Fishery managers, canal wardens and colleges need to know the state of the water away from the bank, and often to place feed or a mineral treatment there in the same trip. Today they launch a boat with two people. They need a small autonomous surface boat that one person carries to the water. It surveys water quality on rivers, canals and lochs, and carries two loose loads that it can drop separately at chosen points.

It must turn on the spot and hold a station. It works in fresh water with weed, in sun, rain and spray, and is often set down on stones. The battery and the probes are changed on the bank without tools.

It is sold from a catalogue to public bodies and clubs as a middle-priced product. The maker assembles outdoor equipment. It has machining, sheet metal, welding and plastics shops, and regular suppliers of castings, composites, rubber, extrusions, springs, textiles, electronics and standard parts.

| Target | Limit |
|---|---|
| Yearly volume | 2,000 |
| Stored size, aerials off | 650 × 300 × 250 mm |
| Mass without loads | 3 kg at most |
| Loads | two of 0.6 kg, dropped separately |
| Fully loaded in still water | no deck joint under water |
| Running time | 2 h cruising, at 19 W from 7.4 V |
| Cruising speed | at least 0.8 m/s |
| Handset range over open water | at least 400 m |
| Probes (oxygen, pH, turbidity) | 12 mm bodies, 70 mm long below an M12×1 thread; tips at least 40 mm under water |
| Propeller openings | closed to a 12 mm test finger |

# The design

**What the brief asks of the boat**

Empty it weighs up to 3 kg. With both loads aboard, this design comes to 2.3 + 1.2 = 3.5 kg, so the handle carries 34 N. Three cases set the shape:
- both loads aboard, which sinks the end that carries them
- one load gone, which makes the boat list
- no load, when the propellers must still stay under water.

**Dropping two loads**

1. *Tipping hoppers at the stern.* Bottom doors would need two wells of about 110 × 100 mm through the hull. Even at the full 650 × 300 mm they take 0.022 of 0.195 m², 11% of the floating area, and add two wet seams. Hoppers on deck leave the hull whole. Shut, they lie 3° up at the front. They tip through 90°, and the 30° raked back becomes a chute that falls at 33° and ends about 33 mm behind the stern edge.

2. *A spring tips, and a small servo only releases.* A motor on each hinge would have to lift the load and be sealed outdoors. The load and hopper need (0.6 + 0.08) × 9.81 × 0.055 = 0.37 N·m. The torsion spring has 1.8 mm wire, an 8.6 mm mean diameter and 12.5 turns, which gives 190,000 × 1.8⁴ / (64 × 8.6 × 12.5) = 290 N·mm per radian. Wound 100° when shut, it gives 0.51 N·m. At 90° open, 10° of winding is left. The user presses the hopper shut.

3. *A 3 mm pin holds each hopper.* It bears on an acetal striker about 115 mm from the hinge, so an empty hopper pushes up with at most 0.51 / 0.115 = 4.4 N. The return spring takes 3.2 N when drawn, and friction adds perhaps 2 N. The servo's 0.12 N·m on a 9.2 mm horn gives 13 N. It moves the pin 9.2 × sin 32° − 0.2 = 4.7 mm, and the pin overlaps the striker by under 4 mm.

**Floating with the weight aft**

4. *A wide, flat-bottomed hull.* The hull is as wide as the seal allows inside a 256 mm beam, with its bottom 33 mm above the keels. A slimmer hull would run more easily, but would sink and list further under the hoppers.

5. *Two moulded ASA shells.* ASA stands sunlight. Vacuum-formed shells need cheaper tools, but the screw bosses, posts and ribs would have to be bonded in. At 2,000 a year injection moulding forms them with the 2.4 mm wall.

6. *One flat seam.* A 3 mm sponge cord lies in a 2.1 mm groove, so it is squeezed by 30% when the flanges meet. Seventeen screws go in from above. Four go in from below at the transom, where the hoppers leave them free.

**Holding a station among weed**

7. *Two propellers and no rudder.* A single screw with a rudder can't turn a boat without driving it ahead. Propellers 54 mm each side of the centre line can, and they need no steering linkage through the hull.

8. *Direct drive.* Each 380-size motor gives 15 mN·m at 7,000 rpm. On a 26 mm pitch that is at most 2π × 0.015 / 0.026 = 3.6 N, or about 1.8 N after half is lost. Drag at 0.8 m/s is about 0.9 N (½ × 1,000 × 0.8² × 0.3 × 0.009 m², with the 0.3 assumed).

9. *Bearings and heat.* A 4 mm class stainless shaft runs in bronze bushes whose middles are 54 mm apart, and the propeller's middle lies 12 mm behind that of the after one. Nylon washers take thrust both ways. Flat out, a motor draws 18.5 W and delivers 11 W. An aluminium mount leads much of the other 7.5 W through the brass stern tube to the water; how hot the motors get flat out is to be tested.

10. *Hollow keels, roof pockets and cages.* The keels house the motors and carry the boat on stones. The blades of each 34 mm propeller reach 6.5 mm above the hull's bottom, into a pocket, which saves a deeper keel. The guard's slots are at most about 7 mm wide, and the inlet round the keel under 10 mm.

**Changing probes and battery on the bank**

11. *Probes screw in from below.* A 70 mm probe under a 4 mm port flange puts the well's roof at 86 mm and the tips at 12 mm. The roof lies above the waterline, so the ports' seals carry no head of water. The probe guard comes off with two thumb screws.

12. *The battery lies under a deck hatch.* On the hull floor it would lie lower, but under boards and leads. The pack holds 7.4 × 5.2 = 38.5 Wh, which lasts 2.0 h at 19 W. The lid slides 3.8 mm aft from under the front handle clamp and lifts off. A hand latch holds it. The handle is webbing, so it can be laid aside.

**Boards, leads and aerials**

The boards hang under the deck in boxes with shut roofs and open plug bays. Motor leads run in pairs along the keels, gripped in forks, with loops that let the deck be lifted before unplugging. The compass sits in the bow, away from them. Two fouled motors, each held to 4 A, stay inside the 10 A fuse. Their windings then take (4 / 2.5)² = 2.6 times the heat of flat out, so the controller must also cut them off, after a time to be found by test. The tall aerial serves the handset. All three unscrew.

**Making**

- Injection moulding: shells, hoppers, lid, clamps, tray and boxes in ASA; propellers, their guards and the latch in glass-filled nylon. Walls along the pull have draft. Cross holes for stern tubes and catch pins are drilled in jigs, which saves slides and keeps them in line.
- Laser and brake: 1 mm stainless hinge leaves and 2.5 mm aluminium motor mounts.
- Turning: stern tubes, shafts, bushes, coupling hubs, pins and collars.
- Bought: motors, servos, probes and ports, battery, aerials, the flange and lip seals, and screws.

**Assembly and service**

1. Fit bushes and seals to the stern tubes and bond the tubes in. Add shafts, motors, propellers and guards.
2. Fit the probe ports, drain and flange seal.
3. Fit lamps, catches, servos, tray, boxes, handle and aerial sockets to the deck.
4. Hold the deck above the hull, plug in the leads and screw it down.
5. Pin the hinges on the bench, screw them to the deck, then fit the hoppers from inside.
6. Fit battery, lid, latch, probes and aerials.

**Check against the brief**

- Volume: the processes suit 2,000 a year. Cost: not costed; parts, moulds and assembly are to be priced before release.
- Stored size: met, about 547 × 256 × 214 mm of 650 × 300 × 250, with the hopper rims overhanging the stern by 11 mm.
- Mass: met by estimate, 2.3 kg of 3 kg.
- Carried by one person: light enough, but full hoppers pull the stern down about the grip by 1.2 × 9.81 × 0.25 = 2.9 N·m. The boat needs a second grip further aft, as moving this one would tip the empty boat by the bow, unless the buyer, still to be asked, will fill the hoppers at the water.
- Two loads of 0.6 kg: met only for dense loads. A hopper holds about 0.47 litre, so the load must weigh 1.3 kg per litre. Dry pellets at 0.65 fill it at 0.3 kg. For feed each hopper must hold 0.6 / 0.65 = 0.92 litre, gained in length and width within the stored size, since the open chute already ends near the loaded waterline; its spring and the boat's trim must then be worked out again. Limestone grit at 1.6 would fill it at 0.92 × 1.6 = 1.5 kg, so mineral loads need a fill line at 0.6 / 1.6 = 0.37 litre, or weighing. Whether a damp load slides off the 33° chute is to be tested.
- Separate drops: missed above half load. One full hopper alone lists the boat by an estimated 13°, so above half load the controller draws both catches together. The hull must be widened, within the 300 mm allowed, until it steers with a dry seam under one full hopper and each catch can be drawn alone; the beam is to be worked out with the larger hoppers, whose loads sit further out, and costs drag.
- Deck joint dry: to be tested. The estimate is 8° down by the stern with the seam 12 mm clear. Overloading, or a full load that sticks in a tipped hopper, takes that reserve, so the wider hull must keep the seam dry with a load stuck too. Full hoppers are for calm water.
- Running time: 2.0 h by calculation, with no reserve for an ageing pack; to be tested. Flat out it lasts about 1 h. The pack needs 3.5 Ah cells of the same size, at a higher price: with a fifth of the capacity lost, 7.4 × 7 × 0.8 / 19 = 2.2 h. That leaves under a tenth to spare, so the run is to be timed with the wider hull.
- Speed, turning on the spot, holding a station, running in weed and handset range: to be tested.
- Probe tips: about 50 mm deep by estimate; to be confirmed afloat. Probe fit: met, M12×1 ports with 86 − 4 − 12 = 70 mm below.
- Test finger: met, under 10 mm at the widest inlet against 12 mm.
- Battery and probes without tools: met, by hand latch, pull-apart plug and thumb screws.
- Sun, rain and spray: ASA suits the sun; the seals are to be spray-tested.
- Stones: to be tested fully loaded, as the propeller and probe guards hang within about 1 mm of the keels' underside.

**Hoppers and beam still too small**

The model that follows still has the 0.47 litre hoppers, the 256 mm beam and the 5.2 Ah pack, and its hoppers have no fill line. The first two change the moulds and hold up release; the cells need only be in the first packs sold. A second grip would change the deck's mould too, so the buyer must be asked about filling before release.

design.py (build123d, millimetres) builds the pieces and their assembly, and ends with product, the parts list, where each made piece names the folder of its shop programs. Its other words: bodies: what moves as one, the first standing still; joins: how the copies of a body hold; joints: a tree, each at 0 in the pose drawn; after: joints that move first; holds_by: the pair that keeps a setting, or hand, or load; lifts_off: kept on by its weight, or free to be pulled out; stops: copies that meet at the end of a range; followers: pushed along until they touch; springs: their two ends; cables: drawn only; order: each copy with the way it comes from, and how far; show: about six seconds of the product at work; in_place: wound, tied or threaded where it sits; yearly: how many are made in a year; spec: the ratings, loads, sizes and flows of such a product; aside: pushed off its place meanwhile; drives: what moves each axis; tools: tool points with their payload; balances: it walks, flies, swims or balances. Part 1 of 3:

FILE: design.py
"""X runs from the stern edge to the bow, Y to port, Z up from the keels. Pieces that follow the
shells (hull, deck, lid, strap, grip, seal) are built on the boat's origin."""

import functools
import math

from build123d import *


# Gunwale: three tangent arcs a side, and the flange on which the shells meet
HALF_BEAM, BEAM_X = 128, 245
QUARTER_R, SHOULDER_R, BOW_R, SHOULDER_ANGLE = 3200, 450, 270, 24
WALL, DRAFT, BORE_DRAFT = 2.4, 1, 0.6
FLANGE_Z, SKIRT_Z = 120, 104
JOINT_Z = FLANGE_Z - WALL
BEAD_INSET, BEAD_H, LEDGE_INSET = 11.5, 1.5, 14.3
SCREW_INSET, RING_D, RING_H = 6.4, 9, 3
FLANGE_SCREW_X = (12, 64, 119, 169, 218, 316, 405, 476)
STEM_SCREW_X = 527
TRANSOM_SCREW_Y, TRANSOM_HEAD_Z = (23, 83), 111.4  # these go in from below, where the hoppers leave them free
SEAL_INSET, SEAL_CORD, GROOVE_W, GROOVE_DEPTH = 10.8, 3, 3.2, 2.1  # sponge cord, too soft to bow the flanges between the screws

# Thread-forming screws 2.9 and 2.2 in their bosses
SCREW_D, SCREW_L, LONG_SCREW_L, PILOT_D, CLEAR_D, BOSS_D, HEAD_ROOM_D = 2.9, 9.5, 13, 2.3, 3.4, 6.4, 6.2
SMALL_D, SMALL_L, SMALL_PILOT_D, SMALL_BOSS_D = 2.2, 6.5, 1.75, 5

# Deck. Crowns are rows of (x, height on the centre line, drop at CROWN_Y to the side)
CROWN_Y, CROWN_WALL, CABIN_POWER = 80, 2.6, 1.6
SHOULDER_ROWS = ((0, 155, 18), (70, 156, 17.5), (140, 157, 17), (210, 158, 17), (280, 158, 17), (350, 155, 18.5), (420, 146, 21), (480, 133.5, 24), (540, 124, 26))
CABIN_ROWS = ((180, 173.5, 20.5), (230, 175, 21.5), (270, 173, 20.5), (310, 169, 20), (350, 164.5, 21), (390, 158.5, 21), (430, 151.5, 21))
CABIN_X, CABIN_A, CABIN_B, CABIN_FOOT_Z, CABIN_LEAN = 230, 194, 88, 139, 25
CABIN_BACK_X, CABIN_BACK_LEAN, NICHE_X, NICHE_W = 189, 38, 199.5, 14
PANEL_STEP, CABIN_BLEND_R = 1.3, 7
SIDE_CREASE = ((274, 135), (284, 110), (298, 88), (318, 72), (345, 58))
BOW_CREASE = ((378, 110), (387, 76), (408, 41), (440, 26), (480, 16), (540, 6))
WELL_Z, WELL_HALF, WELL_END_X, SHELF_Z = 126, 84, 133, 140
POD_TAIL_X, POD_FACE_X, POD_R, POD_Z = 408, 466, 12.5, 149.5
LID_X, LID_L, LID_W, LID_R, LID_TOP_Z, LID_WALL, LID_GAP = 311.5, 93, 66, 8, 181.5, 2, 0.7
GASKET_T, GASKET_GAP = 4, 2.4  # soft closed-cell EPDM sponge, ASTM D1056 2A1: 35 kPa at most at a quarter of squeeze
LID_SLIDE, LID_PLAY, LIP_L, LIP_W = 3.8, 0.4, 3.4, 7  # the lid slides aft to free its toes, and lifts off
TOE_Y, TOE_W, TOE_REACH, TOE_RAMP = 14.1, 2.2, 3.4, 1.4
NECK_L, NECK_W, NECK_LEAD = LID_L - 2 * LID_WALL - LID_PLAY - LID_SLIDE, LID_W - 2 * (LID_WALL + LID_PLAY), 0.7
HATCH_X = LID_X - (LID_SLIDE - LID_PLAY) / 2
NECK_Z = LID_TOP_Z - LID_WALL - GASKET_GAP
MAST_X, MAST_Y, MAST_Z, MAST_BOSS_D = 369, 42, 156.6, 15
SMA_D, SMA_HOLE_D = 6.35, 6.5  # SMA bulkhead socket, 1/4-36 UNS
SHELF_AERIAL_X = 172.5
STERN_LAMP_X, STERN_LAMP_Y, STERN_LAMP_Z = 26, 96, 134.5
CHARGE_LAMP_X, CHARGE_LAMP_PITCH, CHARGE_LAMP_Y, CHARGE_LAMP_Z = 250, 6, 94, 138
STERN_LAMP_HOLE_D, CHARGE_LAMP_HOLE_D = 5.1, 3.1
VENT_X, COWL_W, COWL_WALL = 190, 26, 1.6
COWL_ROWS = ((0, 179), (17, 181), (31, 189))  # height above the shelf, and x of the back
LENS_D, LENS_HOLE_D, LENS_H, LENS_DOME_H, LENS_SPIGOT_L = 11, 8, 7, 3.2, 3.2

# Handle
CLAMP_L, CLAMP_W, CLAMP_H, CLAMP_WALL = 37, 36, 7, 2
REAR_HOLES, FRONT_HOLES, CLAMP_SOCKET, CLAMP_SEAT = (7.5, 17), (20, 30), 29, 5  # from the heel
STRAP_POST_D, STRAP_HOLE_D, STRAP_PITCH, STRAP_FOLD = 5.6, 5.9, 9.5, 7  # each end hangs on two smooth posts, and folds back this far behind the second
HEM_FROM, HEM_SQUEEZE, CLAMP_BAR_T, CLAMP_BOSS_D = 3, 1, 1.2, 9.4  # the doubled end is squeezed from 4 to 3 when the cap bottoms on its pad
CLAMP_RIBS, CLAMP_RIB_Y = (12, 17.5, 23), 11
REAR_HEEL_X, REAR_PAD_Z = 240, 176
FRONT_HEEL_X, FRONT_PAD_Z, FRONT_PAD_SLOPE = 367, 163.5, 9
STRAP_W, STRAP_T, STRAP_CURL = 25, 2, 340  # degrees to which the webbing is rolled in the grip
NOTCH_H, REAR_NOTCH_W, FRONT_NOTCH_W = 4.4, STRAP_W + 0.6, 2 * TOE_Y + TOE_W + 0.8
GRIP_X, GRIP_Z, GRIP_BEND_R, GRIP_D, GRIP_FROM, GRIP_TO = 294, 203, 290, 21, -5.2, 15.2
GRIP_TAPER, GRIP_GROOVES = (4, 1.5), 10
GRIP_BORES, GRIP_BORE_RISE = (10, 11), 1.7  # a straight bore, narrowest in the middle, that lies above the centres of the ends
LATCH_X, LATCH_Z, LATCH_T, LATCH_R, LATCH_REACH, LATCH_SWING = 251.4, 176.5, 3, 6, 13.3, 60
LATCH_ARM_W, WING_ANGLE, WING_REACH, WING_H = 8, 55, 18, 6
LATCH_POST_D, LATCH_PLAY, LATCH_STOP_R, LATCH_WASHER_D = 5.8, 0.15, 4.4, 12  # the hub's rim lifts by its play and meets the washer
WAVE_D, WAVE_H = 9, 0.35  # the wave spring as fitted, in a pocket of the hub, where it only gives friction
LATCH_POST_H = LATCH_T + LATCH_PLAY
LATCH_POCKET_Z = LATCH_POST_H - WAVE_H

# Hoppers, in their own frame: the origin lies on the hinge axis
HINGE_X, HINGE_Z, HOPPER_Y, HOPPER_TILT, HOPPER_RANGE = 15, 133.3, 53, 3, 90
HOPPER_DROP, HOPPER_DEPTH, HOPPER_WALL = 6.5, 43, 1.8
HOPPER_BACK_X, HOPPER_FRONT_X, HOPPER_FLOOR_W, HOPPER_RAKE, HOPPER_FLARE = 1.5, 113, 96, 30, 4
LUG_H, LUG_W, LUG_FOOT_W = 13.5, 21, 68

# Hopper hinges and catches
LEAF_T, LEAF_BEND_R, DECK_LEAF_W, HOPPER_LEAF_W, EAR_R = 1, 1, 51, 48, 4.5
LEAF_FRONT_X, DECK_LEAF_BACK_X, HOPPER_LEAF_BACK_X, LEAF_LIP = 30, -8, -4.5, 5.5
LEAF_SCREW_X, LEAF_NUT_X, LEAF_SCREW_Y, LEAF_ACCESS_D, CLINCH_HOLE_D, LEAF_PAD_T = 10, 20, 16.5, 6.6, 4.2, 2.5
HOPPER_RIB_Y, BUFFER_W, BUFFER_FACE = 11, 32, (7, 14)  # from and to, up the hopper's back
PIN_D, PIN_HOLE_D, PIN_LEAD, CLIP_GROOVE_D, CLIP_T, ARBOR_D, ARBOR_WALL = 3, 3.2, 0.6, 2.3, 0.6, 6, 1.4
COIL_WIRE, COIL_R, COIL_TURNS, COIL_PITCH, COIL_LEG, COIL_PRELOAD = 1.8, 4.3, 12, 1.85, 20, 100
STRIKER_SCREW_X, STRIKER_SCREW_Y, STRIKER_NOSE_X = 101, 6.5, 117.5
CATCH_Z, CATCH_TIP_X, CATCH_TRAVEL, BOOT_HOLE_D = 147.4, 128.4, 5, 7
BOOT_GROOVE_L, BOOT_BARB_H, BOOT_BARB_LAND, BOOT_L = 2.3, 0.5, 0.4, 4
CATCH_COLLAR_X, CATCH_RIB_T, CATCH_RIB_W = 208.6, 1.6, 14
COLLAR_NECK_D, COLLAR_NECK_L, COLLAR_D, COLLAR_L, COLLAR_SPIGOT_D, COLLAR_SPIGOT_L, COLLAR_BORE_D = 5, 7, 14, 6, 6.6, 8, 3.1
SERVO_L, SERVO_W, SERVO_AXIS, SERVO_SCREW_PITCH, SERVO_EAR_T = 23, 12, 6, 29, 2  # micro servo; its output lies SERVO_AXIS from the case's end
SERVO_Y, HORN_R, HORN_W, HORN_T, HORN_Z, HORN_PLAY, HORN_SWING = 67, 9.2, 4, 1.6, 9.2, 0.2, 32
DOME_X, DOME_D, DOME_H, DOME_WALL, DOME_SCREW_Y, DOME_WAY_D, DOME_SPIGOT_D = 156, 30, 14.3, 1.6, 6, 5, 26

# Hull: wall-sided, flat-bottomed and as wide as the seal allows, to carry the hoppers. Rows of (height, inset from the gunwale, set-back of the bow, slope of the wall)
BOTTOM_Z = 33
HULL_ROWS = ((125, 11, 7, 12), (97, 11.7, 20, 13), (71, 12.6, 39, 18), (52, 14.2, 72, 32), (40, 17.4, 120, 52), (BOTTOM_Z, 24, 180, 70))
TRANSOM_X, TRANSOM_RAKE, HULL_RIM_INSET, HULL_RIM_T = 13.5, 1.5, 2.9, 3.8
RUN_Z, RUN_X, RUN_END_X, RUN_W, RUN_FLARE = 44, 98, 135, 49, 8  # a pocket over each propeller, which stays under water at any load
FRAME_X, FRAME_T, FRAME_DEPTH = (70, 140, 190, 300, 335, 375, 415), 1.3, 6
DRAIN_Z, DRAIN_D = 68, 10

# Drives
SHAFT_Y, SHAFT_Z, SHAFT_D, SHAFT_AFT_X, SHAFT_L = 54, 22.5, 3.95, 49, 99
# Two keels hold the drives under the bottom, and the boat stands on them. Rows of (x, radius, height of the underside)
KEEL_ROWS = ((80, 9.5, 13), (110, 14.5, 8), (140, 18, 3), (175, 19, 0.1), (210, 18.5, 0.1), (245, 12, 0.6), (280, 9, 12), (315, 7, 37))
TUBE_X, TUBE_L, TUBE_D, TUBE_HEAD_D, TUBE_HEAD_L = 72, 63, 10, 12, 10
BUSH_D, BUSH_L, BUSH_FLANGE_D, BUSH_FLANGE_T, LIP_SEAL_D, LIP_SEAL_T = 6, 8, 7.6, 1, 8, 2
PROP_X, PROP_D, PROP_PITCH, PROP_HUB_D, PROP_HUB_L, FLAT_DEPTH = 56, 34, 26, 8, 14, 0.45
HUB_D, HUB_COLLAR_L, HUB_SPIGOT_D, HUB_SPIGOT_L, HUB_X = 11, 6, 6.5, 6, 136.2
ASTERN_WASHER = (4.3, 12, 1)  # DIN 9021 M4: it spans the lip seal's bore and bears on the stern tube's face
MOTOR_X, MOTOR_D, MOTOR_L, MOTOR_SHAFT_D, MOTOR_BOSS_D, MOTOR_SCREW_Y = 168, 27.7, 37.8, 2.3, 10, 8.5  # RS-380 can motor, two M2.5 in its face
MOUNT_T, MOUNT_BEND_R, MOUNT_AFT_X, MOUNT_W, MOUNT_RISE, MOUNT_WING_Y, SADDLE_FOOT = 2.5, 2.5, 125.5, 26, 21, 27, 3
MOTOR_POST_X, MOTOR_POST_Y, MOTOR_POST_Z = 148, 22, SHAFT_Z + MOUNT_RISE
LEAD_D, FORK_X, FORK_Z = 2, 245, 24
GUARD_X, GUARD_L, GUARD_R, GUARD_WALL, GUARD_SCREW_PITCH, GUARD_SCREW_Y = 64, 48, 20, 2, 57, 17.5

# Probes, battery and boards
TOWER_X, TOWER_R, TOWER_Z = 244, 35, 86
PROBE_CIRCLE_R, PROBE_D, PROBE_TIP_Z, PORT_D, PORT_FLANGE_T = 18, 12, 12, 16, 4
SKID_SCREW_X, INSERT_D, INSERT_L = 48, 4, 4
BATTERY_L, BATTERY_W, BATTERY_H, BATTERY_Y = 68, 37, 37, 8.8
TRAY_TOP_Z, TRAY_DEPTH, TRAY_WALL, TRAY_L, TRAY_W, TRAY_POST_X, TRAY_POST_Y = 149, 9.3, 1.8, 82, 57, 20, 35.5
RIBBON_X, RIBBON_W, RIBBON_T = 305, 12, 0.4
GPS_X, GPS_Z = 486, 126  # in the bow, where the drives' leads don't turn its compass
BOX_X, BOX_Z = (412, 325), (124, 133.5)  # the data box and the control box hang under the deck
BOX_L, BOX_W, BOX_WALL, BOX_BASE_T, BOX_H, BOX_EAR_X, BOX_EAR_Y = 63, 74, 1.6, 2, 22.5, 13, 42.5
PLUG_ROW_X, PLUG_BAY_X, PLUG_BAY_W = 21.5, 13, 59
BOARD_L, BOARD_W, BOARD_T, BOARD_Z, BOARD_HOLES = 56, 67, 1.6, 7, (49, 60)


def lean(rise, angle):
    return rise * math.tan(math.radians(angle))


def both(*points):
    """The points, each with its twin on the other side of the centre line."""
    return [(p[0], side * p[1], *p[2:]) for p in points for side in (1, -1)]


class Boss(BasePartObject):
    """A round boss or cored hole: d across at its tip, wider by its draft toward its root."""

    def __init__(self, d, root, tip, draft=DRAFT, mode=Mode.ADD):
        plane = Plane((0, 0, tip), z_dir=(0, 0, math.copysign(1, root - tip)))
        height = abs(root - tip)
        shape = Solid.make_cone(d / 2, d / 2 + lean(height, draft), height, plane) if draft else Solid.make_cylinder(d / 2, height, plane)
        super().__init__(shape, mode=mode)


class Pilot(Boss):
    """A cored hole for a thread-forming screw: d across where the screw bites, narrowing toward its floor."""

    def __init__(self, mouth, floor, d=PILOT_D, mode=Mode.SUBTRACT):
        super().__init__(d + 0.1 - 2 * lean(abs(mouth - floor), BORE_DRAFT), mouth, floor, BORE_DRAFT, mode)


def rounded_rectangle(length, width, r, z):
    with BuildSketch(Plane.XY.offset(z)) as outline:
        RectangleRounded(length, width, r) if r > 0 else Rectangle(length, width)
    return outline.face().outer_wire().moved(Location((0, 0, z - outline.face().center().Z)))


class Block(BasePartObject):
    """A rib, pad or pocket: length by width at its tip, larger by its draft toward its root."""

    def __init__(self, length, width, root, tip, r=0, draft=DRAFT, mode=Mode.ADD):
        grow = lean(abs(root - tip), draft)
        ends = [rounded_rectangle(length, width, r, tip), rounded_rectangle(length + 2 * grow, width + 2 * grow, r and r + grow, root)]
        super().__init__(Solid.make_loft(ends, ruled=True), mode=mode)


def side_view(*points):
    """A polygon of (x, z) in the centre plane."""
    return Face(Wire.make_polygon([(x, 0, z) for x, z in points]))


def rib(thickness, root, tip, *outline):
    """A fore-and-aft rib with draft, cut to a side view."""
    with BuildPart() as web:
        Block(1100, thickness, root, tip, draft=BORE_DRAFT)
        extrude(side_view(*outline), 10, both=True, mode=Mode.INTERSECT)
    return web.part


def crown_height(rows, power, x, y):
    (x0, top0, drop0), (x1, top1, drop1) = next(pair for pair in zip(rows, rows[1:]) if x <= pair[1][0])
    t = (x - x0) / (x1 - x0)
    return top0 + t * (top1 - top0) - (drop0 + t * (drop1 - drop0)) * abs(y / CROWN_Y) ** power


def cabin_height(x, y):
    """Z of the cabin's top at a point of the plan."""
    return crown_height(CABIN_ROWS, CABIN_POWER, x, y)


def foredeck_height(x, y):
    return crown_height(SHOULDER_ROWS, 2, x, y)


def half_breadth(x, inset):
    """Y of the gunwale at x, inset from its edge."""
    turn = math.radians(SHOULDER_ANGLE)
    if x <= BEAM_X + (SHOULDER_R - inset) * math.sin(turn):
        r, cx, cy = (QUARTER_R, BEAM_X, HALF_BEAM - QUARTER_R) if x < BEAM_X else (SHOULDER_R, BEAM_X, HALF_BEAM - SHOULDER_R)
    else:
        r, cx, cy = BOW_R, BEAM_X + (SHOULDER_R - BOW_R) * math.sin(turn), HALF_BEAM - SHOULDER_R + (SHOULDER_R - BOW_R) * math.cos(turn)
    return cy + math.sqrt((r - inset) ** 2 - (x - cx) ** 2)


def plan(inset, z, back=0, stern=None):
    """The gunwale's outline at height z, inset all round, its bow set back and its transom at stern."""
    turn, stern = math.radians(SHOULDER_ANGLE), inset if stern is None else stern
    bow_x, bow_y = BEAM_X + (SHOULDER_R - BOW_R) * math.sin(turn), HALF_BEAM - SHOULDER_R + (SHOULDER_R - BOW_R) * math.cos(turn)
    knots = (stern, BEAM_X, BEAM_X + (SHOULDER_R - inset) * math.sin(turn), bow_x + math.sqrt((BOW_R - inset) ** 2 - bow_y**2))
    shorten = back / (knots[-1] - BEAM_X)
    with BuildSketch(Plane.XY.offset(z)) as outline:
        with BuildLine():
            for a, b in zip(knots, knots[1:]):
                for side in (1, -1):
                    ThreePointArc([(x - shorten * max(x - BEAM_X, 0), side * half_breadth(x, inset)) for x in (a, (a + b) / 2, b)])
            Line(both((stern, half_breadth(knots[0], inset))))
        make_face()
        fillet(outline.vertices().sort_by(Axis.X)[:2], 4 + inset / 12)
        fillet(outline.vertices().sort_by(Axis.X)[-1], max(8 - inset / 3, 5))
    return outline.sketch.face()


FLANGE_SCREWS = [*both(*[(x, half_breadth(x, SCREW_INSET)) for x in FLANGE_SCREW_X]), (STEM_SCREW_X, 0)]
TRANSOM_SCREWS = both(*[(SCREW_INSET, y) for y in TRANSOM_SCREW_Y])
DECK_LEAF_SCREWS = both(*[(HINGE_X + LEAF_SCREW_X, HOPPER_Y + s * LEAF_SCREW_Y) for s in (1, -1)])
DOME_SCREWS = both(*[(DOME_X, HOPPER_Y + s * DOME_SCREW_Y) for s in (1, -1)])
COLLAR_FACE_X = CATCH_COLLAR_X + COLLAR_NECK_L
SPRING_L = COLLAR_SPIGOT_L + CATCH_TRAVEL
SPRING_SEAT_X = COLLAR_FACE_X + COLLAR_L + SPRING_L
SERVO_X, SERVO_Z = COLLAR_FACE_X - HORN_PLAY - HORN_W / 2, CATCH_Z - HORN_Z
SERVO_EARS = [(SERVO_L / 2 - SERVO_AXIS + s * SERVO_SCREW_PITCH / 2, 0) for s in (1, -1)]
SERVO_POSTS = both(*[(SERVO_X + x, SERVO_Y) for x, _ in SERVO_EARS])
TRAY_POSTS = both(*[(HATCH_X + s * TRAY_POST_X, TRAY_POST_Y) for s in (1, -1)])
CHARGE_LAMPS = [(CHARGE_LAMP_X + k * CHARGE_LAMP_PITCH, CHARGE_LAMP_Y) for k in range(4)]
REAR_AERIAL_X = REAR_HEEL_X - CLAMP_SOCKET
# Handle screws: x, and the height of the pad under each
CLAMP_SCREWS = [(REAR_HEEL_X - a, REAR_PAD_Z) for a in REAR_HOLES] + [(FRONT_HEEL_X + a, FRONT_PAD_Z - lean(a, FRONT_PAD_SLOPE)) for a in FRONT_HOLES]
REAR_POSTS, FRONT_POSTS = ((last - STRAP_PITCH, last) for last in (REAR_HOLES[1], FRONT_HOLES[0]))
MOTOR_POSTS = both(*[(MOTOR_POST_X, SHAFT_Y + s * MOTOR_POST_Y) for s in (1, -1)])
GUARD_SCREWS = both(*[(GUARD_X + a * GUARD_SCREW_PITCH / 2, SHAFT_Y + s * GUARD_SCREW_Y) for a in (1, -1) for s in (1, -1)])
SKID_SCREWS = [(TOWER_X + a * SKID_SCREW_X, 0) for a in (1, -1)]
PROBES = [(TOWER_X + PROBE_CIRCLE_R * math.cos(a), PROBE_CIRCLE_R * math.sin(a)) for a in map(math.radians, (180, -60, 60))]
BOX_EARS = both((BOX_EAR_X, BOX_EAR_Y), (-BOX_EAR_X, BOX_EAR_Y))
BOX_POSTS = [[(x + dx, y) for dx, y in BOX_EARS] for x in BOX_X]
BOARD_SCREWS = both(*[(s * BOARD_HOLES[0] / 2, BOARD_HOLES[1] / 2) for s in (1, -1)])
STRIKER_SCREWS, LEAF_NUTS = both((STRIKER_SCREW_X, STRIKER_SCREW_Y)), both((LEAF_NUT_X, LEAF_SCREW_Y))
# Holes in the hopper leaf let the driver through to the deck leaf's screws; the hopper's pegs then sit in them
LEAF_ACCESS = both((LEAF_SCREW_X + lean(HOPPER_DROP, HOPPER_TILT), LEAF_SCREW_Y))
DRAIN_SEAT = Plane((TRANSOM_X + lean(JOINT_Z - DRAIN_Z, TRANSOM_RAKE), 0, DRAIN_Z), x_dir=(0, 1, 0), z_dir=(-1, 0, -lean(1, TRANSOM_RAKE)))


# ---------------------------------------------------------------- deck


@functools.cache
def crown(rows, power, lift):
    """All that lies under a cambered surface, raised by lift."""
    reach = 140 if rows is SHOULDER_ROWS else 105
    with BuildPart() as body:
        for x, top, drop in rows:
            with BuildSketch(Plane.YZ.offset(x)):
                with BuildLine():
                    arch = Spline([(reach * k / 5, top + lift - drop * abs(reach * k / 5 / CROWN_Y) ** power) for k in range(-5, 6)])
                    Polyline(arch @ 1, (reach, -10), (-reach, -10), arch @ 0)
                make_face()
        loft()
    return body.part


def shoulder_crown(lift):
    return crown(SHOULDER_ROWS, 2, lift)


def cabin_crown(lift):
    return crown(CABIN_ROWS, CABIN_POWER, lift)


def panel(crease, lift, wall):
    """The raised part of the deck abaft and inboard of a crease."""
    with BuildPart() as body:
        with BuildSketch(Plane.XY.offset(SKIRT_Z)):
            with BuildLine():
                port, starboard = (Spline([(x + 15 - wall, side * (y - wall / 2)) for x, y in crease]) for side in (1, -1))
                Line(port @ 1, starboard @ 1)
                Polyline(port @ 0, (5, 137), (5, -137), starboard @ 0)
            make_face()
        extrude(amount=80, dir=(-0.5, 0, 1))
        add(shoulder_crown(lift), mode=Mode.INTERSECT)
    return body.part


def deck_shoulder(wall):
    """Side decks and foredeck, with the hopper well and the shelf behind the cabin."""
    sink = wall * CROWN_WALL / WALL
    with BuildPart() as body:
        add(shoulder_crown(-sink))
        add(panel(BOW_CREASE, PANEL_STEP - sink, wall))
        add(panel(SIDE_CREASE, 2 * PANEL_STEP - sink, wall))
        foot = JOINT_Z + (1 if wall == 0 else -1)
        loft([plan(LEDGE_INSET + wall + lean(z - FLANGE_Z, 5), z) for z in (foot, 170)], ruled=True, mode=Mode.INTERSECT)
        extrude(side_view((5, 123 - sink * 1.1), (75, 161 - sink * 1.1), (5, 175)), 150, both=True, mode=Mode.SUBTRACT)
        with Locations((WELL_END_X - 100, 0)):
            Block(200 - 3 + 2 * wall, 2 * (WELL_HALF + wall), 175, WELL_Z - wall, r=6 + wall, draft=5, mode=Mode.SUBTRACT)
        with Locations((NICHE_X - 40, 0)):
            Block(100, 2 * (WELL_HALF + 4 + wall), 175, SHELF_Z - wall, r=12 + wall, draft=20, mode=Mode.SUBTRACT)
    return body.part


def deck_cabin(wall):
    with BuildPart() as body:
        for z in (132, 180):
            with BuildSketch(Plane.XY.offset(z)):
                inset = lean(z - CABIN_FOOT_Z, CABIN_LEAN) + 1.1 * wall
                with Locations((CABIN_X, 0)):
                    Ellipse(CABIN_A - inset, CABIN_B - inset, rotation=180)
        loft(ruled=True)
        split(bisect_by=Plane((CABIN_BACK_X, 0, SHELF_Z), z_dir=(1, 0, -lean(1, CABIN_BACK_LEAN))).offset(wall))
        add(cabin_crown(-wall * CROWN_WALL / WALL), mode=Mode.INTERSECT)
        fillet(body.faces().sort_by(Axis.Z)[-1].edges().sort_by(SortBy.LENGTH)[-1], CABIN_BLEND_R - wall)
        # Niches with upright backs for the catch pins' seals and the breather
        with Locations([(NICHE_X - 15, y) for y in (-HOPPER_Y, 0, HOPPER_Y)]):
            Block(30 + 2 * wall, NICHE_W + 2 * wall, 160, SHELF_Z - wall - 1, r=1 + wall, draft=1.5, mode=Mode.SUBTRACT)
    return body.part


def arch(x, r, z, foot, flare=8, slope=0):
    """A round-topped section across X, its legs splayed by flare down to the height foot."""
    c, s = math.cos(math.radians(flare)), math.sin(math.radians(flare))
    toe = r * c + lean(z + r * s - foot, flare)
    with BuildSketch(Plane((x, 0, z), x_dir=(0, 1, 0), z_dir=(1, 0, lean(1, slope)))) as section:
        with BuildLine():
            top = ThreePointArc((r * c, r * s), (0, r), (-r * c, r * s))
            Polyline(top @ 1, (-toe, foot - z), (toe, foot - z), top @ 0)
        make_face()
    return section.sketch.face()


def deck_pod(wall):
    """The cone of the bow lamp."""
    with BuildPart() as body:
        tail = arch(POD_TAIL_X + 3 * wall, 3 - wall / 2, 141.5, 129)
        shoulder = arch(POD_FACE_X - 7, POD_R - wall, POD_Z, 129, slope=5)
        face = arch(POD_FACE_X - wall, POD_R - wall - 1.2, POD_Z, 129, slope=5)
        loft([tail, shoulder, face], ruled=True)
    return body.part


def clamp_pad(slope, lift=0):
    return Plane((0, 0, lift), x_dir=(1, 0, -lean(1, slope)), z_dir=(lean(1, slope), 0, 1))


def clamp_body(slope, wall, height=CLAMP_H, grow=0):
    """A strap clamp's cap, heel at the origin, on a pad that falls by slope toward its nose; with no height, that pad."""
    with BuildPart() as body:
        for z in (height - 15, height + 1):
            inset = wall - grow + lean(z, 2)
            with BuildSketch(Plane.XY.offset(z)) as outline:
                with Locations((CLAMP_L / 2, 0)):
                    Rectangle(CLAMP_L - 2 * inset, CLAMP_W - 2 * inset)
                fillet(outline.vertices().group_by(Axis.X)[-1], 12 - inset)
                fillet(outline.vertices().group_by(Axis.X)[0], 3 - inset)
        loft(ruled=True)
        split(bisect_by=clamp_pad(slope, height - wall), keep=Keep.BOTTOM)
    return body.part


@functools.cache
def deck_body(wall):
    """The deck as one solid; with a wall, the room under it."""
    front_pad = clamp_body(FRONT_PAD_SLOPE, wall, height=0, grow=0.3)
    with BuildPart() as body:
        if wall:
            loft([plan(wall - lean(1, DRAFT), SKIRT_Z - 1), plan(wall + lean(FLANGE_Z - wall - SKIRT_Z, DRAFT), FLANGE_Z - wall)], ruled=True)
        else:
            loft([plan(0, SKIRT_Z), plan(lean(FLANGE_Z - 1 - SKIRT_Z, DRAFT), FLANGE_Z - 1), plan(1.2, FLANGE_Z)], ruled=True)
            loft([plan(BEAD_INSET, FLANGE_Z - 1), plan(BEAD_INSET + 0.6, FLANGE_Z + BEAD_H)], ruled=True)
        add(deck_shoulder(wall))
        add([deck_cabin(wall), deck_pod(wall)])
        # Pads of the handle, on which the clamps bear all round
        with Locations((REAR_HEEL_X - CLAMP_L / 2, 0)):
            Block(CLAMP_L - 2 * wall, CLAMP_W - 2 * wall, 153, REAR_PAD_Z - wall, r=6 - wall, draft=3)
        with Locations((FRONT_HEEL_X, 0, FRONT_PAD_Z)):
            add(front_pad)
        # Neck of the hatch, with a lead-in for the lid
        with Locations((HATCH_X, 0)):
            Block(NECK_L - 2 * wall, NECK_W - 2 * wall, 150, NECK_Z + (wall > 0) * 0.6, r=LID_R - LID_WALL - LID_PLAY - wall)
        if not wall:
            chamfer(body.faces().sort_by(Axis.Z)[-1].edges(), NECK_LEAD)
        # Seats of the mast, the switch and the lamps
        with Locations(both((MAST_X, MAST_Y))):
            Boss(MAST_BOSS_D - 1.8 * wall, 145, MAST_Z - wall, draft=3)
        with Locations(both((STERN_LAMP_X, STERN_LAMP_Y))):
            Boss(10.4 - 1.7 * wall, 123, STERN_LAMP_Z - 2 * wall, draft=2)
        with Locations((CHARGE_LAMP_X + 1.5 * CHARGE_LAMP_PITCH, CHARGE_LAMP_Y)):
            Block(4 * CHARGE_LAMP_PITCH + 3.4 - 1.7 * wall, 8.8 - 1.7 * wall, 128, CHARGE_LAMP_Z - wall, r=4 - 0.8 * wall, draft=3)
    return body.part


def latch_sector(r, swing):
    """The stop beside the latch's post; with a swing, the room that it takes in the latch."""
    with BuildSketch() as sector:
        with BuildLine():
            edge = CenterArc((0, 0), r, 160 - swing, 40 + swing)
            Polyline(edge @ 1, (0, 0), edge @ 0)
        make_face()
    return sector.sketch


def deck_outer_holes():
    """Blind holes and counterbores that open upward."""
    with BuildPart() as holes:
        with Locations(FLANGE_SCREWS):
            Boss(HEAD_ROOM_D, FLANGE_Z + RING_H + 1, FLANGE_Z)
        with Locations(DECK_LEAF_SCREWS):
            Pilot(WELL_Z + 1, WELL_Z - SCREW_L, mode=Mode.ADD)
        with Locations([(x, 0, z) for x, z in CLAMP_SCREWS]):
            Pilot(1.5, -SCREW_L - 0.5, mode=Mode.ADD)
        with Locations((LATCH_X, 0, LATCH_Z)):
            Pilot(LATCH_POST_H + 1, -7.5, mode=Mode.ADD)
    return holes.part


def catch_cradle():
    """Two cross ribs on a web: the after one guides the catch pin and stops its collar, the forward one seats the spring. Port side"""
    foot, web_y = CATCH_Z - 5, HOPPER_Y - COLLAR_D / 2 - 2
    grow = lean(CATCH_Z - foot, BORE_DRAFT)
    aft, fore = CATCH_COLLAR_X - CATCH_RIB_T / 2 - grow, SPRING_SEAT_X + CATCH_RIB_T / 2 + grow
    with BuildPart() as cradle:
        with Locations([(x, web_y + CATCH_RIB_W / 2) for x in (aft, fore)]):
            Block(CATCH_RIB_T, CATCH_RIB_W, 175, foot, draft=BORE_DRAFT)
        with Locations(((aft + fore) / 2, web_y)):
            Block(fore - aft + CATCH_RIB_T, 1.2, 175, foot, draft=BORE_DRAFT)
    return cradle.part


def dome_spigot():
    """A ring inside the dome's rim and a bar in its nose set it true to the pin."""
    with BuildPart() as spigot:
        Boss(DOME_SPIGOT_D, -0.5, 1.2)
        Boss(DOME_SPIGOT_D - 2.6, 2, -1, mode=Mode.SUBTRACT)
        with Locations((-18, 0)):
            Block(1.4, 7.4, -0.5, 1.2)
    return spigot.part


@functools.cache
def make_deck(drilled=True):
    foot = WELL_Z - SCREW_L - 1
    hinge_rib = rib(1.3, WELL_Z, foot - 1, (HINGE_X, WELL_Z), (HINGE_X, JOINT_Z + 0.8), (20.5, JOINT_Z + 0.8), (23, foot), (36, foot), (90, WELL_Z - WALL - 0.5), (90, WELL_Z))
    cradle = catch_cradle()
    # Posts: places, foot, the roof over them, outside and pilot diameter
    posts = ((SERVO_POSTS, SERVO_Z, cabin_height, SMALL_BOSS_D, SMALL_PILOT_D), (TRAY_POSTS, TRAY_TOP_Z, cabin_height, BOSS_D, PILOT_D), (BOX_POSTS[0], BOX_Z[0], foredeck_height, BOSS_D, PILOT_D), (BOX_POSTS[1], BOX_Z[1], cabin_height, BOSS_D, PILOT_D))
    with BuildPart() as room:
        add(deck_body(WALL))
        # Bosses and ribs of the hinges, bosses of the handle and latch, and posts of the servos, the battery tray and the boxes
        with Locations(DECK_LEAF_SCREWS):
            Boss(BOSS_D, WELL_Z, WELL_Z - SCREW_L - 1.8, mode=Mode.SUBTRACT)
        with Locations([(0, y) for _, y in DECK_LEAF_SCREWS]):
            add(hinge_rib, mode=Mode.SUBTRACT)
        with Locations([(x, 0, z) for x, z in CLAMP_SCREWS] + [(LATCH_X, 0, LATCH_Z + 2.5)]):
            Boss(BOSS_D, 1, -SCREW_L - 2.3, mode=Mode.SUBTRACT)
        for places, tip, _, d, _ in posts:
            with Locations(places):
                Boss(d, 175, tip, BORE_DRAFT, Mode.SUBTRACT)
        add([cradle, cradle.mirror(Plane.XZ)], mode=Mode.SUBTRACT)
        # Two ribs carry the positioning module
        with Locations([(GPS_X + s * 7, 0) for s in (1, -1)]):
            Block(1.4, 17, 140, GPS_Z, mode=Mode.SUBTRACT)
    with BuildPart() as deck:
        add(deck_body(0))
        with Locations(FLANGE_SCREWS):
            Boss(RING_D - 0.4, FLANGE_Z - 0.5, FLANGE_Z + RING_H, draft=3)
        with Locations(TRANSOM_SCREWS):
            Boss(BOSS_D, FLANGE_Z - 0.5, TRANSOM_HEAD_Z + LONG_SCREW_L + 2.2)
        with Locations(both((DOME_X, HOPPER_Y, SHELF_Z))):
            add(dome_spigot())
        with Locations((LATCH_X, 0)):
            Boss(2 * LATCH_STOP_R + 0.8, 169, LATCH_Z)
            Boss(LATCH_POST_D, LATCH_Z - 1, LATCH_Z + LATCH_POST_H, draft=0)
        extrude(Pos(LATCH_X, 0, LATCH_Z - 0.5) * latch_sector(LATCH_STOP_R, 0), 1.7)
        add(room.part, mode=Mode.SUBTRACT)
        add(deck_outer_holes(), mode=Mode.SUBTRACT)
        with Locations(TRANSOM_SCREWS):
            Pilot(JOINT_Z - 1, TRANSOM_HEAD_Z + LONG_SCREW_L + 0.8)
        # Pilot holes of the posts, cored up to the wall
        for places, tip, roof, _, d in posts:
            for x, y in places:
                with Locations((x, y)):
                    Pilot(tip - 1, roof(x, y) - CROWN_WALL - 0.5, d)
        # Through holes: screws, sockets, switch, vent and lamps
        with Locations([(x, y, FLANGE_Z) for x, y in FLANGE_SCREWS] + [(x, y, SHELF_Z) for x, y in DOME_SCREWS]):
            Boss(CLEAR_D, 1, -WALL - 1, draft=0, mode=Mode.SUBTRACT)
        with Locations(both((MAST_X, MAST_Y, MAST_Z)) + [(SHELF_AERIAL_X, 0, SHELF_Z), (VENT_X, 0, SHELF_Z), (REAR_AERIAL_X, 0, REAR_PAD_Z)]):
            Boss(SMA_HOLE_D, 1, -WALL - 1, draft=0, mode=Mode.SUBTRACT)
        with Locations(both((STERN_LAMP_X, STERN_LAMP_Y, STERN_LAMP_Z))):
            Boss(STERN_LAMP_HOLE_D, 1, -6, draft=0, mode=Mode.SUBTRACT)
        with Locations([(x, y, CHARGE_LAMP_Z) for x, y in CHARGE_LAMPS]):
            Boss(CHARGE_LAMP_HOLE_D, 1, -WALL - 1, draft=0, mode=Mode.SUBTRACT)
        if drilled:
            # The seal's seat and the pin's guide lie in line
            for x, d in ((NICHE_X + 2, BOOT_HOLE_D), (CATCH_COLLAR_X - 1, PIN_HOLE_D)):
                with Locations([Plane.YZ.offset(x) * Pos(s * HOPPER_Y, CATCH_Z) for s in (1, -1)]):
                    Cylinder(d / 2, 6, mode=Mode.SUBTRACT)
            with Locations(LENS_SEAT):
                Cylinder(LENS_HOLE_D / 2, 8, mode=Mode.SUBTRACT)
    return deck.part


LENS_SEAT = Plane((POD_FACE_X, 0, POD_Z), x_dir=(0, 1, 0), z_dir=(1, 0, lean(1, 5))).location * Pos(0, 1)


# ---------------------------------------------------------------- hull


def hull_sides(wall):
    """Topsides and bottom, before the pockets are cut."""
    with BuildPart() as body:
        loft([plan(inset + wall * math.cos(math.radians(slope)), z + wall * math.sin(math.radians(slope)), back, TRANSOM_X + wall + lean(JOINT_Z - z, TRANSOM_RAKE)) for z, inset, back, slope in HULL_ROWS])
    return body.part


def run(wall):
    """The pocket over a propeller, whose roof slopes down to the bottom ahead."""
    fall = (RUN_END_X - RUN_X) / (RUN_Z - BOTTOM_Z)
    knee, foot = RUN_X + wall / 6, BOTTOM_Z - 1
    with BuildPart() as pocket:
        extrude(side_view((0, RUN_Z + wall), (knee, RUN_Z + wall), (knee + (RUN_Z + wall - foot) * fall, foot), (0, foot)), RUN_W, both=True)
        Block(600, RUN_W + 2 * wall, foot - 1, RUN_Z + wall + 1, draft=RUN_FLARE, mode=Mode.INTERSECT)
    return pocket.part


def keel(wall):
    """The hollow keel round a motor and its stern tube, upside down about the shaft."""
    sections = [arch(x + (1.6 * wall if k == 0 else 0), r - wall, SHAFT_Z - under - r, SHAFT_Z - RUN_Z - 7, flare=6, slope=-2) for k, (x, r, under) in enumerate(KEEL_ROWS)]
    return Solid.make_loft([s.outer_wire() for s in sections])


@functools.cache
def hull_body(wall):
    """The hull as one solid; with a wall, the room in it."""
    pocket, shell = run(wall), keel(wall)
    with BuildPart() as body:
        add(hull_sides(wall))
        with Locations(both((0, SHAFT_Y))):
            add(pocket, mode=Mode.SUBTRACT)
        with Locations([Location((0, s * SHAFT_Y, SHAFT_Z), (180, 0, 0)) for s in (1, -1)]):
            add(shell)
        # The probes' well rises above the water line
        with Locations((TOWER_X, 0)):
            Boss(2 * (TOWER_R + wall), BOTTOM_Z - 1, TOWER_Z + wall, draft=2, mode=Mode.SUBTRACT)
    return body.part


def hull_outer_holes():
    """Blind holes of the guards, which open downward."""
    with BuildPart() as holes:
        with Locations([(x, y, RUN_Z) for x, y in GUARD_SCREWS]):
            Pilot(-1, SCREW_L - 1, mode=Mode.ADD)
        with Locations([(x, y, BOTTOM_Z) for x, y in SKID_SCREWS]):
            Boss(INSERT_D, -1, INSERT_L + 1.5, draft=0)
    return holes.part


@functools.cache
def make_hull(drilled=True):
    with BuildPart() as frames:
        with Locations([(x, 0) for x in FRAME_X]):
            Block(FRAME_T, 280, -1, JOINT_Z - 5, draft=0.5)
        loft([plan(inset + WALL + FRAME_DEPTH, z + FRAME_DEPTH + 2, back + 4, 5) for z, inset, back, _ in HULL_ROWS], mode=Mode.SUBTRACT)
        # Abaft the probes' well they leave the floor to the drives
        with Locations((TOWER_X / 2, 0)):
            Block(TOWER_X, 2 * (SHAFT_Y + MOUNT_WING_Y + 3), JOINT_Z, -2, mode=Mode.SUBTRACT)
    # A saddle carries each stern tube, and stops its head
    with BuildPart() as saddle:
        with Locations((TUBE_X + TUBE_L - TUBE_HEAD_L - 1, 0)):
            Block(2, 32, 0, SHAFT_Z - 1, draft=0.5)
        with Locations(Plane.YZ.offset(TUBE_X + TUBE_L) * Pos(0, SHAFT_Z)):
            Cylinder(TUBE_D / 2 + 0.05, 40, mode=Mode.SUBTRACT)
    # A fork grips each motor's leads, and takes their pull off its tags
    with BuildPart() as fork:
        with Locations((FORK_X, 0)):
            Block(1.5, 11, 0, FORK_Z + 4, draft=BORE_DRAFT)
            Block(5, 2 * LEAD_D + 0.2, FORK_Z + 5, FORK_Z - LEAD_D, mode=Mode.SUBTRACT)
    with BuildPart() as room:
        add(hull_body(WALL))
        add(frames.part, mode=Mode.SUBTRACT)
        with Locations(both((0, SHAFT_Y))):
            add([saddle.part, fork.part], mode=Mode.SUBTRACT)
        with Locations(MOTOR_POSTS):
            Boss(BOSS_D, SHAFT_Z, MOTOR_POST_Z, mode=Mode.SUBTRACT)
        with Locations([(x, y, RUN_Z) for x, y in GUARD_SCREWS]):
            Boss(BOSS_D, 1, SCREW_L + 0.8, mode=Mode.SUBTRACT)
        with Locations([(x, y, BOTTOM_Z) for x, y in SKID_SCREWS]):
            Boss(2 * INSERT_D, 1, INSERT_L + 3.3, mode=Mode.SUBTRACT)
    with BuildPart() as hull:
        add(hull_body(0))
        split(bisect_by=Plane.XY.offset(JOINT_Z - 1), keep=Keep.BOTTOM)
        # Flange, with the screws' bosses under it and the seal's groove in it
        loft([plan(HULL_RIM_INSET + lean(HULL_RIM_T, 2), JOINT_Z - HULL_RIM_T), plan(HULL_RIM_INSET, JOINT_Z)], ruled=True)
        with Locations(FLANGE_SCREWS):
            Boss(BOSS_D - 0.4, JOINT_Z - 1, JOINT_Z - SCREW_L - 0.5)
        with Locations(TRANSOM_SCREWS):
            Boss(BOSS_D, JOINT_Z - 1, TRANSOM_HEAD_Z)
        add(room.part, mode=Mode.SUBTRACT)
        groove = plan(SEAL_INSET - GROOVE_W / 2, JOINT_Z) - plan(SEAL_INSET + GROOVE_W / 2, JOINT_Z)
        extrude(groove, GROOVE_DEPTH, dir=(0, 0, -1), mode=Mode.SUBTRACT)
        add(hull_outer_holes(), mode=Mode.SUBTRACT)
        with Locations([(x, y, JOINT_Z) for x, y in FLANGE_SCREWS]):
            Pilot(1, 1.2 - SCREW_L)
        with Locations(TRANSOM_SCREWS):
            Boss(CLEAR_D, JOINT_Z + 1, TRANSOM_HEAD_Z - 1, BORE_DRAFT, Mode.SUBTRACT)
        with Locations([(x, y, MOTOR_POST_Z) for x, y in MOTOR_POSTS]):
            Pilot(1, MOUNT_T - SCREW_L - 1)
        with Locations([(x, y, TOWER_Z) for x, y in PROBES]):
            Boss(PORT_D + 0.4, WALL + 1, -1, draft=0, mode=Mode.SUBTRACT)
        if drilled:
            with Locations([Plane.YZ.offset(KEEL_ROWS[0][0] + 2) * Pos(s * SHAFT_Y, SHAFT_Z) for s in (1, -1)]):
                Cylinder(TUBE_D / 2 + 0.05, 8, mode=Mode.SUBTRACT)
            with Locations(DRAIN_SEAT):
                Cylinder(DRAIN_D / 2 + 0.1, 8, mode=Mode.SUBTRACT)
    return hull.part


# ---------------------------------------------------------------- hatch, handle and deck fittings


def toe_relief(gap):
    """What the front clamp's pad takes from under the lid's toes."""
    x, z = FRONT_HEEL_X, FRONT_PAD_Z + gap
    with BuildPart() as relief:
        extrude(side_view((x - 6, z - 5), (x - 1, z + lean(1, FRONT_PAD_SLOPE)), (x + 6, z - lean(6, FRONT_PAD_SLOPE)), (x + 10, z - 10), (x - 6, z - 10)), LID_W, both=True)
    return relief.part


@functools.cache
def make_hatch_lid():
    # A lip for the latch, and two toes that tuck into the front clamp beside the strap, up to their shoulders
    with BuildPart() as lip:
        with Locations((LID_X - LID_L / 2, 0)):
            Block(2 * LIP_L, LIP_W, 165, LATCH_Z, r=1.8)
        chamfer(lip.edges().group_by(Axis.Z)[-1], 1)
    root, top, shoulder, tip = LID_X + LID_L / 2 - 1, FRONT_PAD_Z + NOTCH_H - 0.1, FRONT_HEEL_X + 0.1, FRONT_HEEL_X + TOE_REACH
    toe = rib(TOE_W - 0.1, 155, top + 7, (root, 156), (root, top + 6), (root + 2, top + 6), (shoulder, top + 1.8), (shoulder + 0.03, top), (tip - 2, top), (tip, top - TOE_RAMP), (tip + 0.2, 156))
    with BuildPart() as lid:
        with Locations((LID_X, 0)):
            Block(LID_L, LID_W, 150, LID_TOP_Z, r=LID_R)
        chamfer(lid.edges().group_by(Axis.Z)[-1], 1.2)
        add(lip.part)
        with Locations(both((0, TOE_Y))):
            add(toe)
        with Locations((LID_X, 0)):
            Block(LID_L - 2 * LID_WALL, LID_W - 2 * LID_WALL, 149, LID_TOP_Z - LID_WALL, r=LID_R - LID_WALL, mode=Mode.SUBTRACT)
            Block(LID_L - 10, LID_W - 10, LID_TOP_Z + 1, LID_TOP_Z - 0.3, r=LID_R - 4, draft=20, mode=Mode.SUBTRACT)
        add([cabin_crown(LID_GAP), toe_relief(LID_GAP)], mode=Mode.SUBTRACT)
    return lid.part


# Length, width and corner radius
GASKET_OUTSIDE = (LID_L - 2 * LID_WALL - 0.4, LID_W - 2 * LID_WALL - 0.4, LID_R - LID_WALL)
GASKET_WINDOW, BATTERY_PAD = (LID_L - 21, LID_W - 14, 2), (30, 10, 3)


def make_hatch_gasket():
    """Seals on the hatch's neck."""
    with BuildPart() as gasket:
        with BuildSketch():
            RectangleRounded(*GASKET_OUTSIDE)
            RectangleRounded(*GASKET_WINDOW, mode=Mode.SUBTRACT)
        extrude(amount=GASKET_T)
    return gasket.part


def make_battery_pad():
    """Holds the battery down in its tray."""
    with BuildPart() as pad:
        with BuildSketch():
            RectangleRounded(*BATTERY_PAD)
        extrude(amount=GASKET_T)
    return pad.part


def make_hatch_latch():
    """Its arm holds the lid's lip down and its nose keeps the lid forward; a finger turns it by the wing."""
    wing_root = LATCH_WASHER_D / 2 + 0.5
    with BuildPart() as latch:
        with BuildSketch():
            Circle(LATCH_R)
            SlotCenterPoint((LATCH_REACH / 2, 0), (LATCH_REACH - LATCH_ARM_W / 2, 0), LATCH_ARM_W)
            with Locations(Rot(Z=WING_ANGLE)):
                Rectangle(wing_root + 2, 1.9, align=(Align.MIN, Align.CENTER))
            Circle(LATCH_POST_D / 2 + 0.1, mode=Mode.SUBTRACT)
        extrude(amount=LATCH_T)
        with Locations(Rot(Z=WING_ANGLE) * Pos((WING_REACH + wing_root) / 2, 0)):
            Block(WING_REACH - wing_root, 2, 0, WING_H, r=0.4)
        Boss(WAVE_D + 0.4, LATCH_T + 1, LATCH_POCKET_Z, mode=Mode.SUBTRACT)
        extrude(latch_sector(LATCH_STOP_R + 0.2, LATCH_SWING), 1.4, mode=Mode.SUBTRACT)
    return latch.part


def clamp_notch(width):
    """Lets the strap out at the heel, and in front the lid's toes in."""
    with BuildPart() as notch:
        Block(5, width, -8, NOTCH_H, draft=3)
    return notch.part


def strap_clamp(slope, screws, posts, notch, sockets=()):
    """Its rim and posts bottom on the pad; its bars and the boss round the screws squeeze the strap's doubled end."""
    start, end = screws[0] - CLAMP_BOSS_D / 2, screws[1] + CLAMP_BOSS_D / 2 if sockets else CLAMP_L + CLAMP_WALL
    with BuildPart() as bosses:
        with Locations(((start + end) / 2, 0)):
            Block(end - start, CLAMP_BOSS_D, CLAMP_H, -3, r=CLAMP_BOSS_D / 2 - 0.5)
        with Locations([(a, 0) for a in sorted({*screws, *posts})]):
            Block(CLAMP_BAR_T - 0.2, CLAMP_W, CLAMP_H, -3)
        split(bisect_by=clamp_pad(slope, 2 * STRAP_T - HEM_SQUEEZE))
        with Locations([(a, 0, -lean(a, slope)) for a in sorted({*screws, *posts})]):
            Boss(STRAP_POST_D, CLAMP_H, -1)
        for a in sockets:
            with Locations((a, 0)):
                Boss(CLAMP_BOSS_D, CLAMP_H, -1)
    with BuildPart() as room:
        add(clamp_body(slope, CLAMP_WALL))
        add(clamp_notch(notch))
        add(bosses.part, mode=Mode.SUBTRACT)
    with BuildPart() as clamp:
        add(clamp_body(slope, 0))
        chamfer(clamp.faces().sort_by(Axis.Z)[-1].edges(), 1)
        split(bisect_by=clamp_pad(slope))
        # Ribs on the cheeks beside the screws
        with Locations([clamp_pad(slope, CLAMP_H).location * Pos(a, y) for a, y in both(*[(a, CLAMP_RIB_Y) for a in CLAMP_RIBS])]):
            Block(3.6, 6, -0.5, 0.5, r=0.6, draft=slope + 5)
        add(room.part, mode=Mode.SUBTRACT)
        with Locations([(a, 0, CLAMP_SEAT - lean(a, slope)) for a in screws]):
            Boss(HEAD_ROOM_D, 5, 0, mode=Mode.SUBTRACT)
            Boss(CLEAR_D, 1, -6, draft=0, mode=Mode.SUBTRACT)
        for a in set(posts) - set(screws):
            with Locations((a, 0, -lean(a, slope))):
                Boss(CLEAR_D - 0.2, -1, CLAMP_H - CLAMP_WALL - 0.3, mode=Mode.SUBTRACT)
        for a in sockets:
            with Locations((a, 0)):
                Boss(SMA_HOLE_D, -1, CLAMP_H + 0.5, BORE_DRAFT, Mode.SUBTRACT)
    return clamp.part


def make_front_clamp():
    return strap_clamp(FRONT_PAD_SLOPE, FRONT_HOLES, FRONT_POSTS, FRONT_NOTCH_W)


def make_rear_clamp():
    """Its nose carries the socket of a short aerial."""
    return strap_clamp(0, REAR_HOLES, REAR_POSTS, REAR_NOTCH_W, [CLAMP_SOCKET])

def grip_plane(angle):
    """Square to the grip's arc, angle degrees forward of its top."""
    a = math.radians(angle)
    return Plane((GRIP_X + GRIP_BEND_R * math.sin(a), 0, GRIP_Z - GRIP_BEND_R * (1 - math.cos(a))), x_dir=(0, 1, 0), z_dir=(math.cos(a), 0, -math.sin(a)))


GRIP_AXIS = Axis((GRIP_X, 0, GRIP_Z - GRIP_BEND_R), (0, 1, 0))
# Bights of the strap, running forward: x and z of its middle, heading above +X, and degrees to which it is curled
REAR_BIGHT = ((238.5, 177, 0, 0), (241.2, 178.2, 45, 0), (242.2, 181, 90, 0), (242.3, 187, 88, 30), (243.8, 195, 70, 100), (248.5, 203, 46, 180), (256.5, 207, 14, 270))
FRONT_BIGHT = ((378.8, 196.3, -38, 230), (382.3, 190.5, -78, 130), (380.8, 183.3, -118, 60), (375, 177.5, -145, 20), (368.5, 173.4, -146, 0), (365.4, 170, -112, 0), (365.3, 166.8, -70, 0), (367.2, 164.7, -22, 0))
STRAP_CURL_R = STRAP_W / math.radians(STRAP_CURL)
GRIP_MIDDLE, GRIP_HALF_ANGLE = (GRIP_FROM + GRIP_TO) / 2, math.radians(GRIP_TO - GRIP_FROM) / 2
GRIP_HALF = GRIP_BEND_R * math.sin(GRIP_HALF_ANGLE)
GRIP_BORE = grip_plane(GRIP_MIDDLE).location * Pos(0, GRIP_BORE_RISE - GRIP_BEND_R * (1 - math.cos(GRIP_HALF_ANGLE)))


def strap_section(plane, curl):
    """The webbing's section, its edges curled toward -y of the plane."""
    r = STRAP_W / math.radians(curl) if curl else 0

    def point(across, up):
        on_web = Vector(0, r + up).rotate(Axis.Z, -across * curl / 2) - Vector(0, r) if curl else Vector(across * STRAP_W / 2, up)
        return plane.from_local_coords(on_web)

    outer, inner = ([point(s * k, s * STRAP_T / 2) for k in (-1, 0, 1)] for s in (1, -1))
    top, bottom = (Edge.make_three_point_arc(*side) if curl else Edge.make_line(*side[::2]) for side in (outer, inner))
    return Face(Wire([top, Edge.make_line(outer[2], inner[0]), bottom, Edge.make_line(inner[2], outer[0])]))


def strap_hem(slope, posts):
    """An end of the strap under its clamp: folded back, box-stitched, and hot-punched for the posts."""
    fold = posts[-1] + STRAP_FOLD - STRAP_T - lean(STRAP_T, slope) / 2
    with BuildPart() as hem:
        with BuildSketch(clamp_pad(slope).location * Plane.XZ.location):
            with BuildLine():
                turn = ThreePointArc((fold, 0), (fold + STRAP_T, STRAP_T), (fold, 2 * STRAP_T))
                Polyline(turn @ 1, (HEM_FROM, 2 * STRAP_T), (HEM_FROM, 0), turn @ 0)
            make_face()
        extrude(amount=STRAP_W / 2, both=True)
        with Locations([(a, 0) for a in posts]):
            Boss(STRAP_HOLE_D, 6, -6, draft=0, mode=Mode.SUBTRACT)
    return hem.part


@functools.cache
def make_handle_strap():
    """Webbing, doubled and flat under the clamps, and rolled where it runs through the grip. Its slack lets the grip rise clear of the lifted lid, and swing clear of the battery."""
    rear, front = ([strap_section(Plane((x, 0, z), x_dir=(0, 1, 0), z_dir=Vector(1, 0, 0).rotate(Axis.Y, -heading)), curl) for x, z, heading, curl in bight] for bight in (REAR_BIGHT, FRONT_BIGHT))
    mouths = [strap_section(Plane(GRIP_BORE * Pos(0, STRAP_CURL_R, s * (GRIP_HALF + 1.5))), STRAP_CURL) for s in (-1, 1)]
    pad = Pos(FRONT_HEEL_X, 0, FRONT_PAD_Z) * clamp_pad(FRONT_PAD_SLOPE).location
    tail = strap_section(Plane(pad * Pos(HEM_FROM, 0, STRAP_T / 2) * Plane.YZ.location), 0)
    hems = [Location((REAR_HEEL_X, 0, REAR_PAD_Z), (0, 0, 180)) * strap_hem(0, REAR_POSTS), Pos(FRONT_HEEL_X, 0, FRONT_PAD_Z) * strap_hem(FRONT_PAD_SLOPE, FRONT_POSTS)]
    with BuildPart() as strap:
        extrude(rear[0], REAR_BIGHT[0][0] - REAR_HEEL_X + HEM_FROM, dir=(-1, 0, 0))
        loft(rear[:2])
        loft([*rear[1:], mouths[0]])
        loft(mouths)
        loft([mouths[1], *front, tail])
        add(hems)
    return strap.part


def grip_core(way, reach=3):
    """The forward (1) or after (-1) half of the grip's bore, from the middle out through the mouth."""
    with BuildPart() as core:
        with Locations(GRIP_BORE * Rot(Y=90 - 90 * way)):
            Cone(GRIP_BORES[0] / 2, (GRIP_BORES[0] + (GRIP_BORES[1] - GRIP_BORES[0]) * (1 + reach / GRIP_HALF)) / 2, GRIP_HALF + reach, align=(Align.CENTER, Align.CENTER, Align.MIN))
    return core.part


@functools.cache
def make_grip():
    """A sleeve with finger grooves underneath; the rolled strap is drawn tight through it."""
    cores = [grip_core(way) for way in (1, -1)]
    with BuildPart() as grip:
        with BuildSketch(grip_plane(GRIP_FROM)):
            Circle(GRIP_D / 2)
        revolve(axis=GRIP_AXIS, revolution_arc=GRIP_TO - GRIP_FROM)
        for end in grip.faces().filter_by(GeomType.PLANE):
            chamfer(end.edges(), GRIP_TAPER[1], GRIP_TAPER[0], reference=end)
        add(cores, mode=Mode.SUBTRACT)
        with Locations([grip_plane(GRIP_MIDDLE + 1.5 * (k - (GRIP_GROOVES - 1) / 2)).location * Pos(0, 2.4) for k in range(GRIP_GROOVES)]):
            Torus(GRIP_D / 2 + 3.7, 2, mode=Mode.SUBTRACT)
    return grip.part


def cowl_body(wall):
    with BuildPart() as body:
        for rise, back in COWL_ROWS:
            z = rise - wall if rise == COWL_ROWS[-1][0] else rise - (wall > 0) * 0.4
            with BuildSketch(Plane.XY.offset(z)):
                with Locations((back + 1.1 * wall - VENT_X, 0)):
                    RectangleRounded(40, COWL_W - 2 * wall - 2 * lean(z, 3), 4 - wall, align=(Align.MIN, Align.CENTER))
        loft(ruled=True)
    return body.part


def cowl_front():
    """What the cabin's back and the handle's pedestal take from the cowl."""
    top, heel = COWL_ROWS[-1][0], CABIN_BACK_X - VENT_X - 0.1
    face = REAR_HEEL_X - CLAMP_L - VENT_X - 0.1 - lean(REAR_PAD_Z - SHELF_Z, 3)
    knee = (face - heel) / (lean(1, CABIN_BACK_LEAN) - lean(1, 3))
    with BuildPart() as front:
        extrude(side_view((heel - lean(1, CABIN_BACK_LEAN), -1), (face + lean(knee, 3), knee), (face + lean(top, 3), top), (60, top), (60, -1)), 40, both=True)
    return front.part


def cowl_notch():
    """Lets air in and water out."""
    with BuildPart() as notch:
        with Locations((COWL_ROWS[0][1] - VENT_X, 0)):
            Block(5, 8, -1, 2.5, draft=5)
    return notch.part


def make_vent_cowl():
    """Keeps spray off the breather; it lies against the cabin's back."""
    with BuildPart() as cowl:
        add(cowl_body(0))
        add([cowl_body(COWL_WALL), cowl_front(), cowl_notch()], mode=Mode.SUBTRACT)
    return cowl.part


LENS_ROOM, BOW_LAMP_Z = 7.6 - LENS_SPIGOT_L, -LENS_SPIGOT_L - 1  # the 5 mm LED stands in the lens, its flange on the spigot's end


def make_bow_lens():
    with BuildPart() as lens:
        with BuildSketch(Plane.XZ):
            with BuildLine():
                rim = (LENS_D / 2 - lean(LENS_H - LENS_DOME_H, 3), LENS_H - LENS_DOME_H)
                Polyline((0, LENS_ROOM), (2.52, LENS_ROOM), (2.6, -LENS_SPIGOT_L), (LENS_HOLE_D / 2 - 0.1, -LENS_SPIGOT_L), (LENS_HOLE_D / 2 - 0.03, 0), (LENS_D / 2, 0), rim)
                TangentArc((0, LENS_H), rim, tangent=(1, 0))
                Line((0, LENS_H), (0, LENS_ROOM))
            make_face()
        revolve(axis=Axis.Z)
    return lens.part


# ---------------------------------------------------------------- hoppers, hinges and catches

HOPPER_RIM_Z = HOPPER_DROP + HOPPER_DEPTH
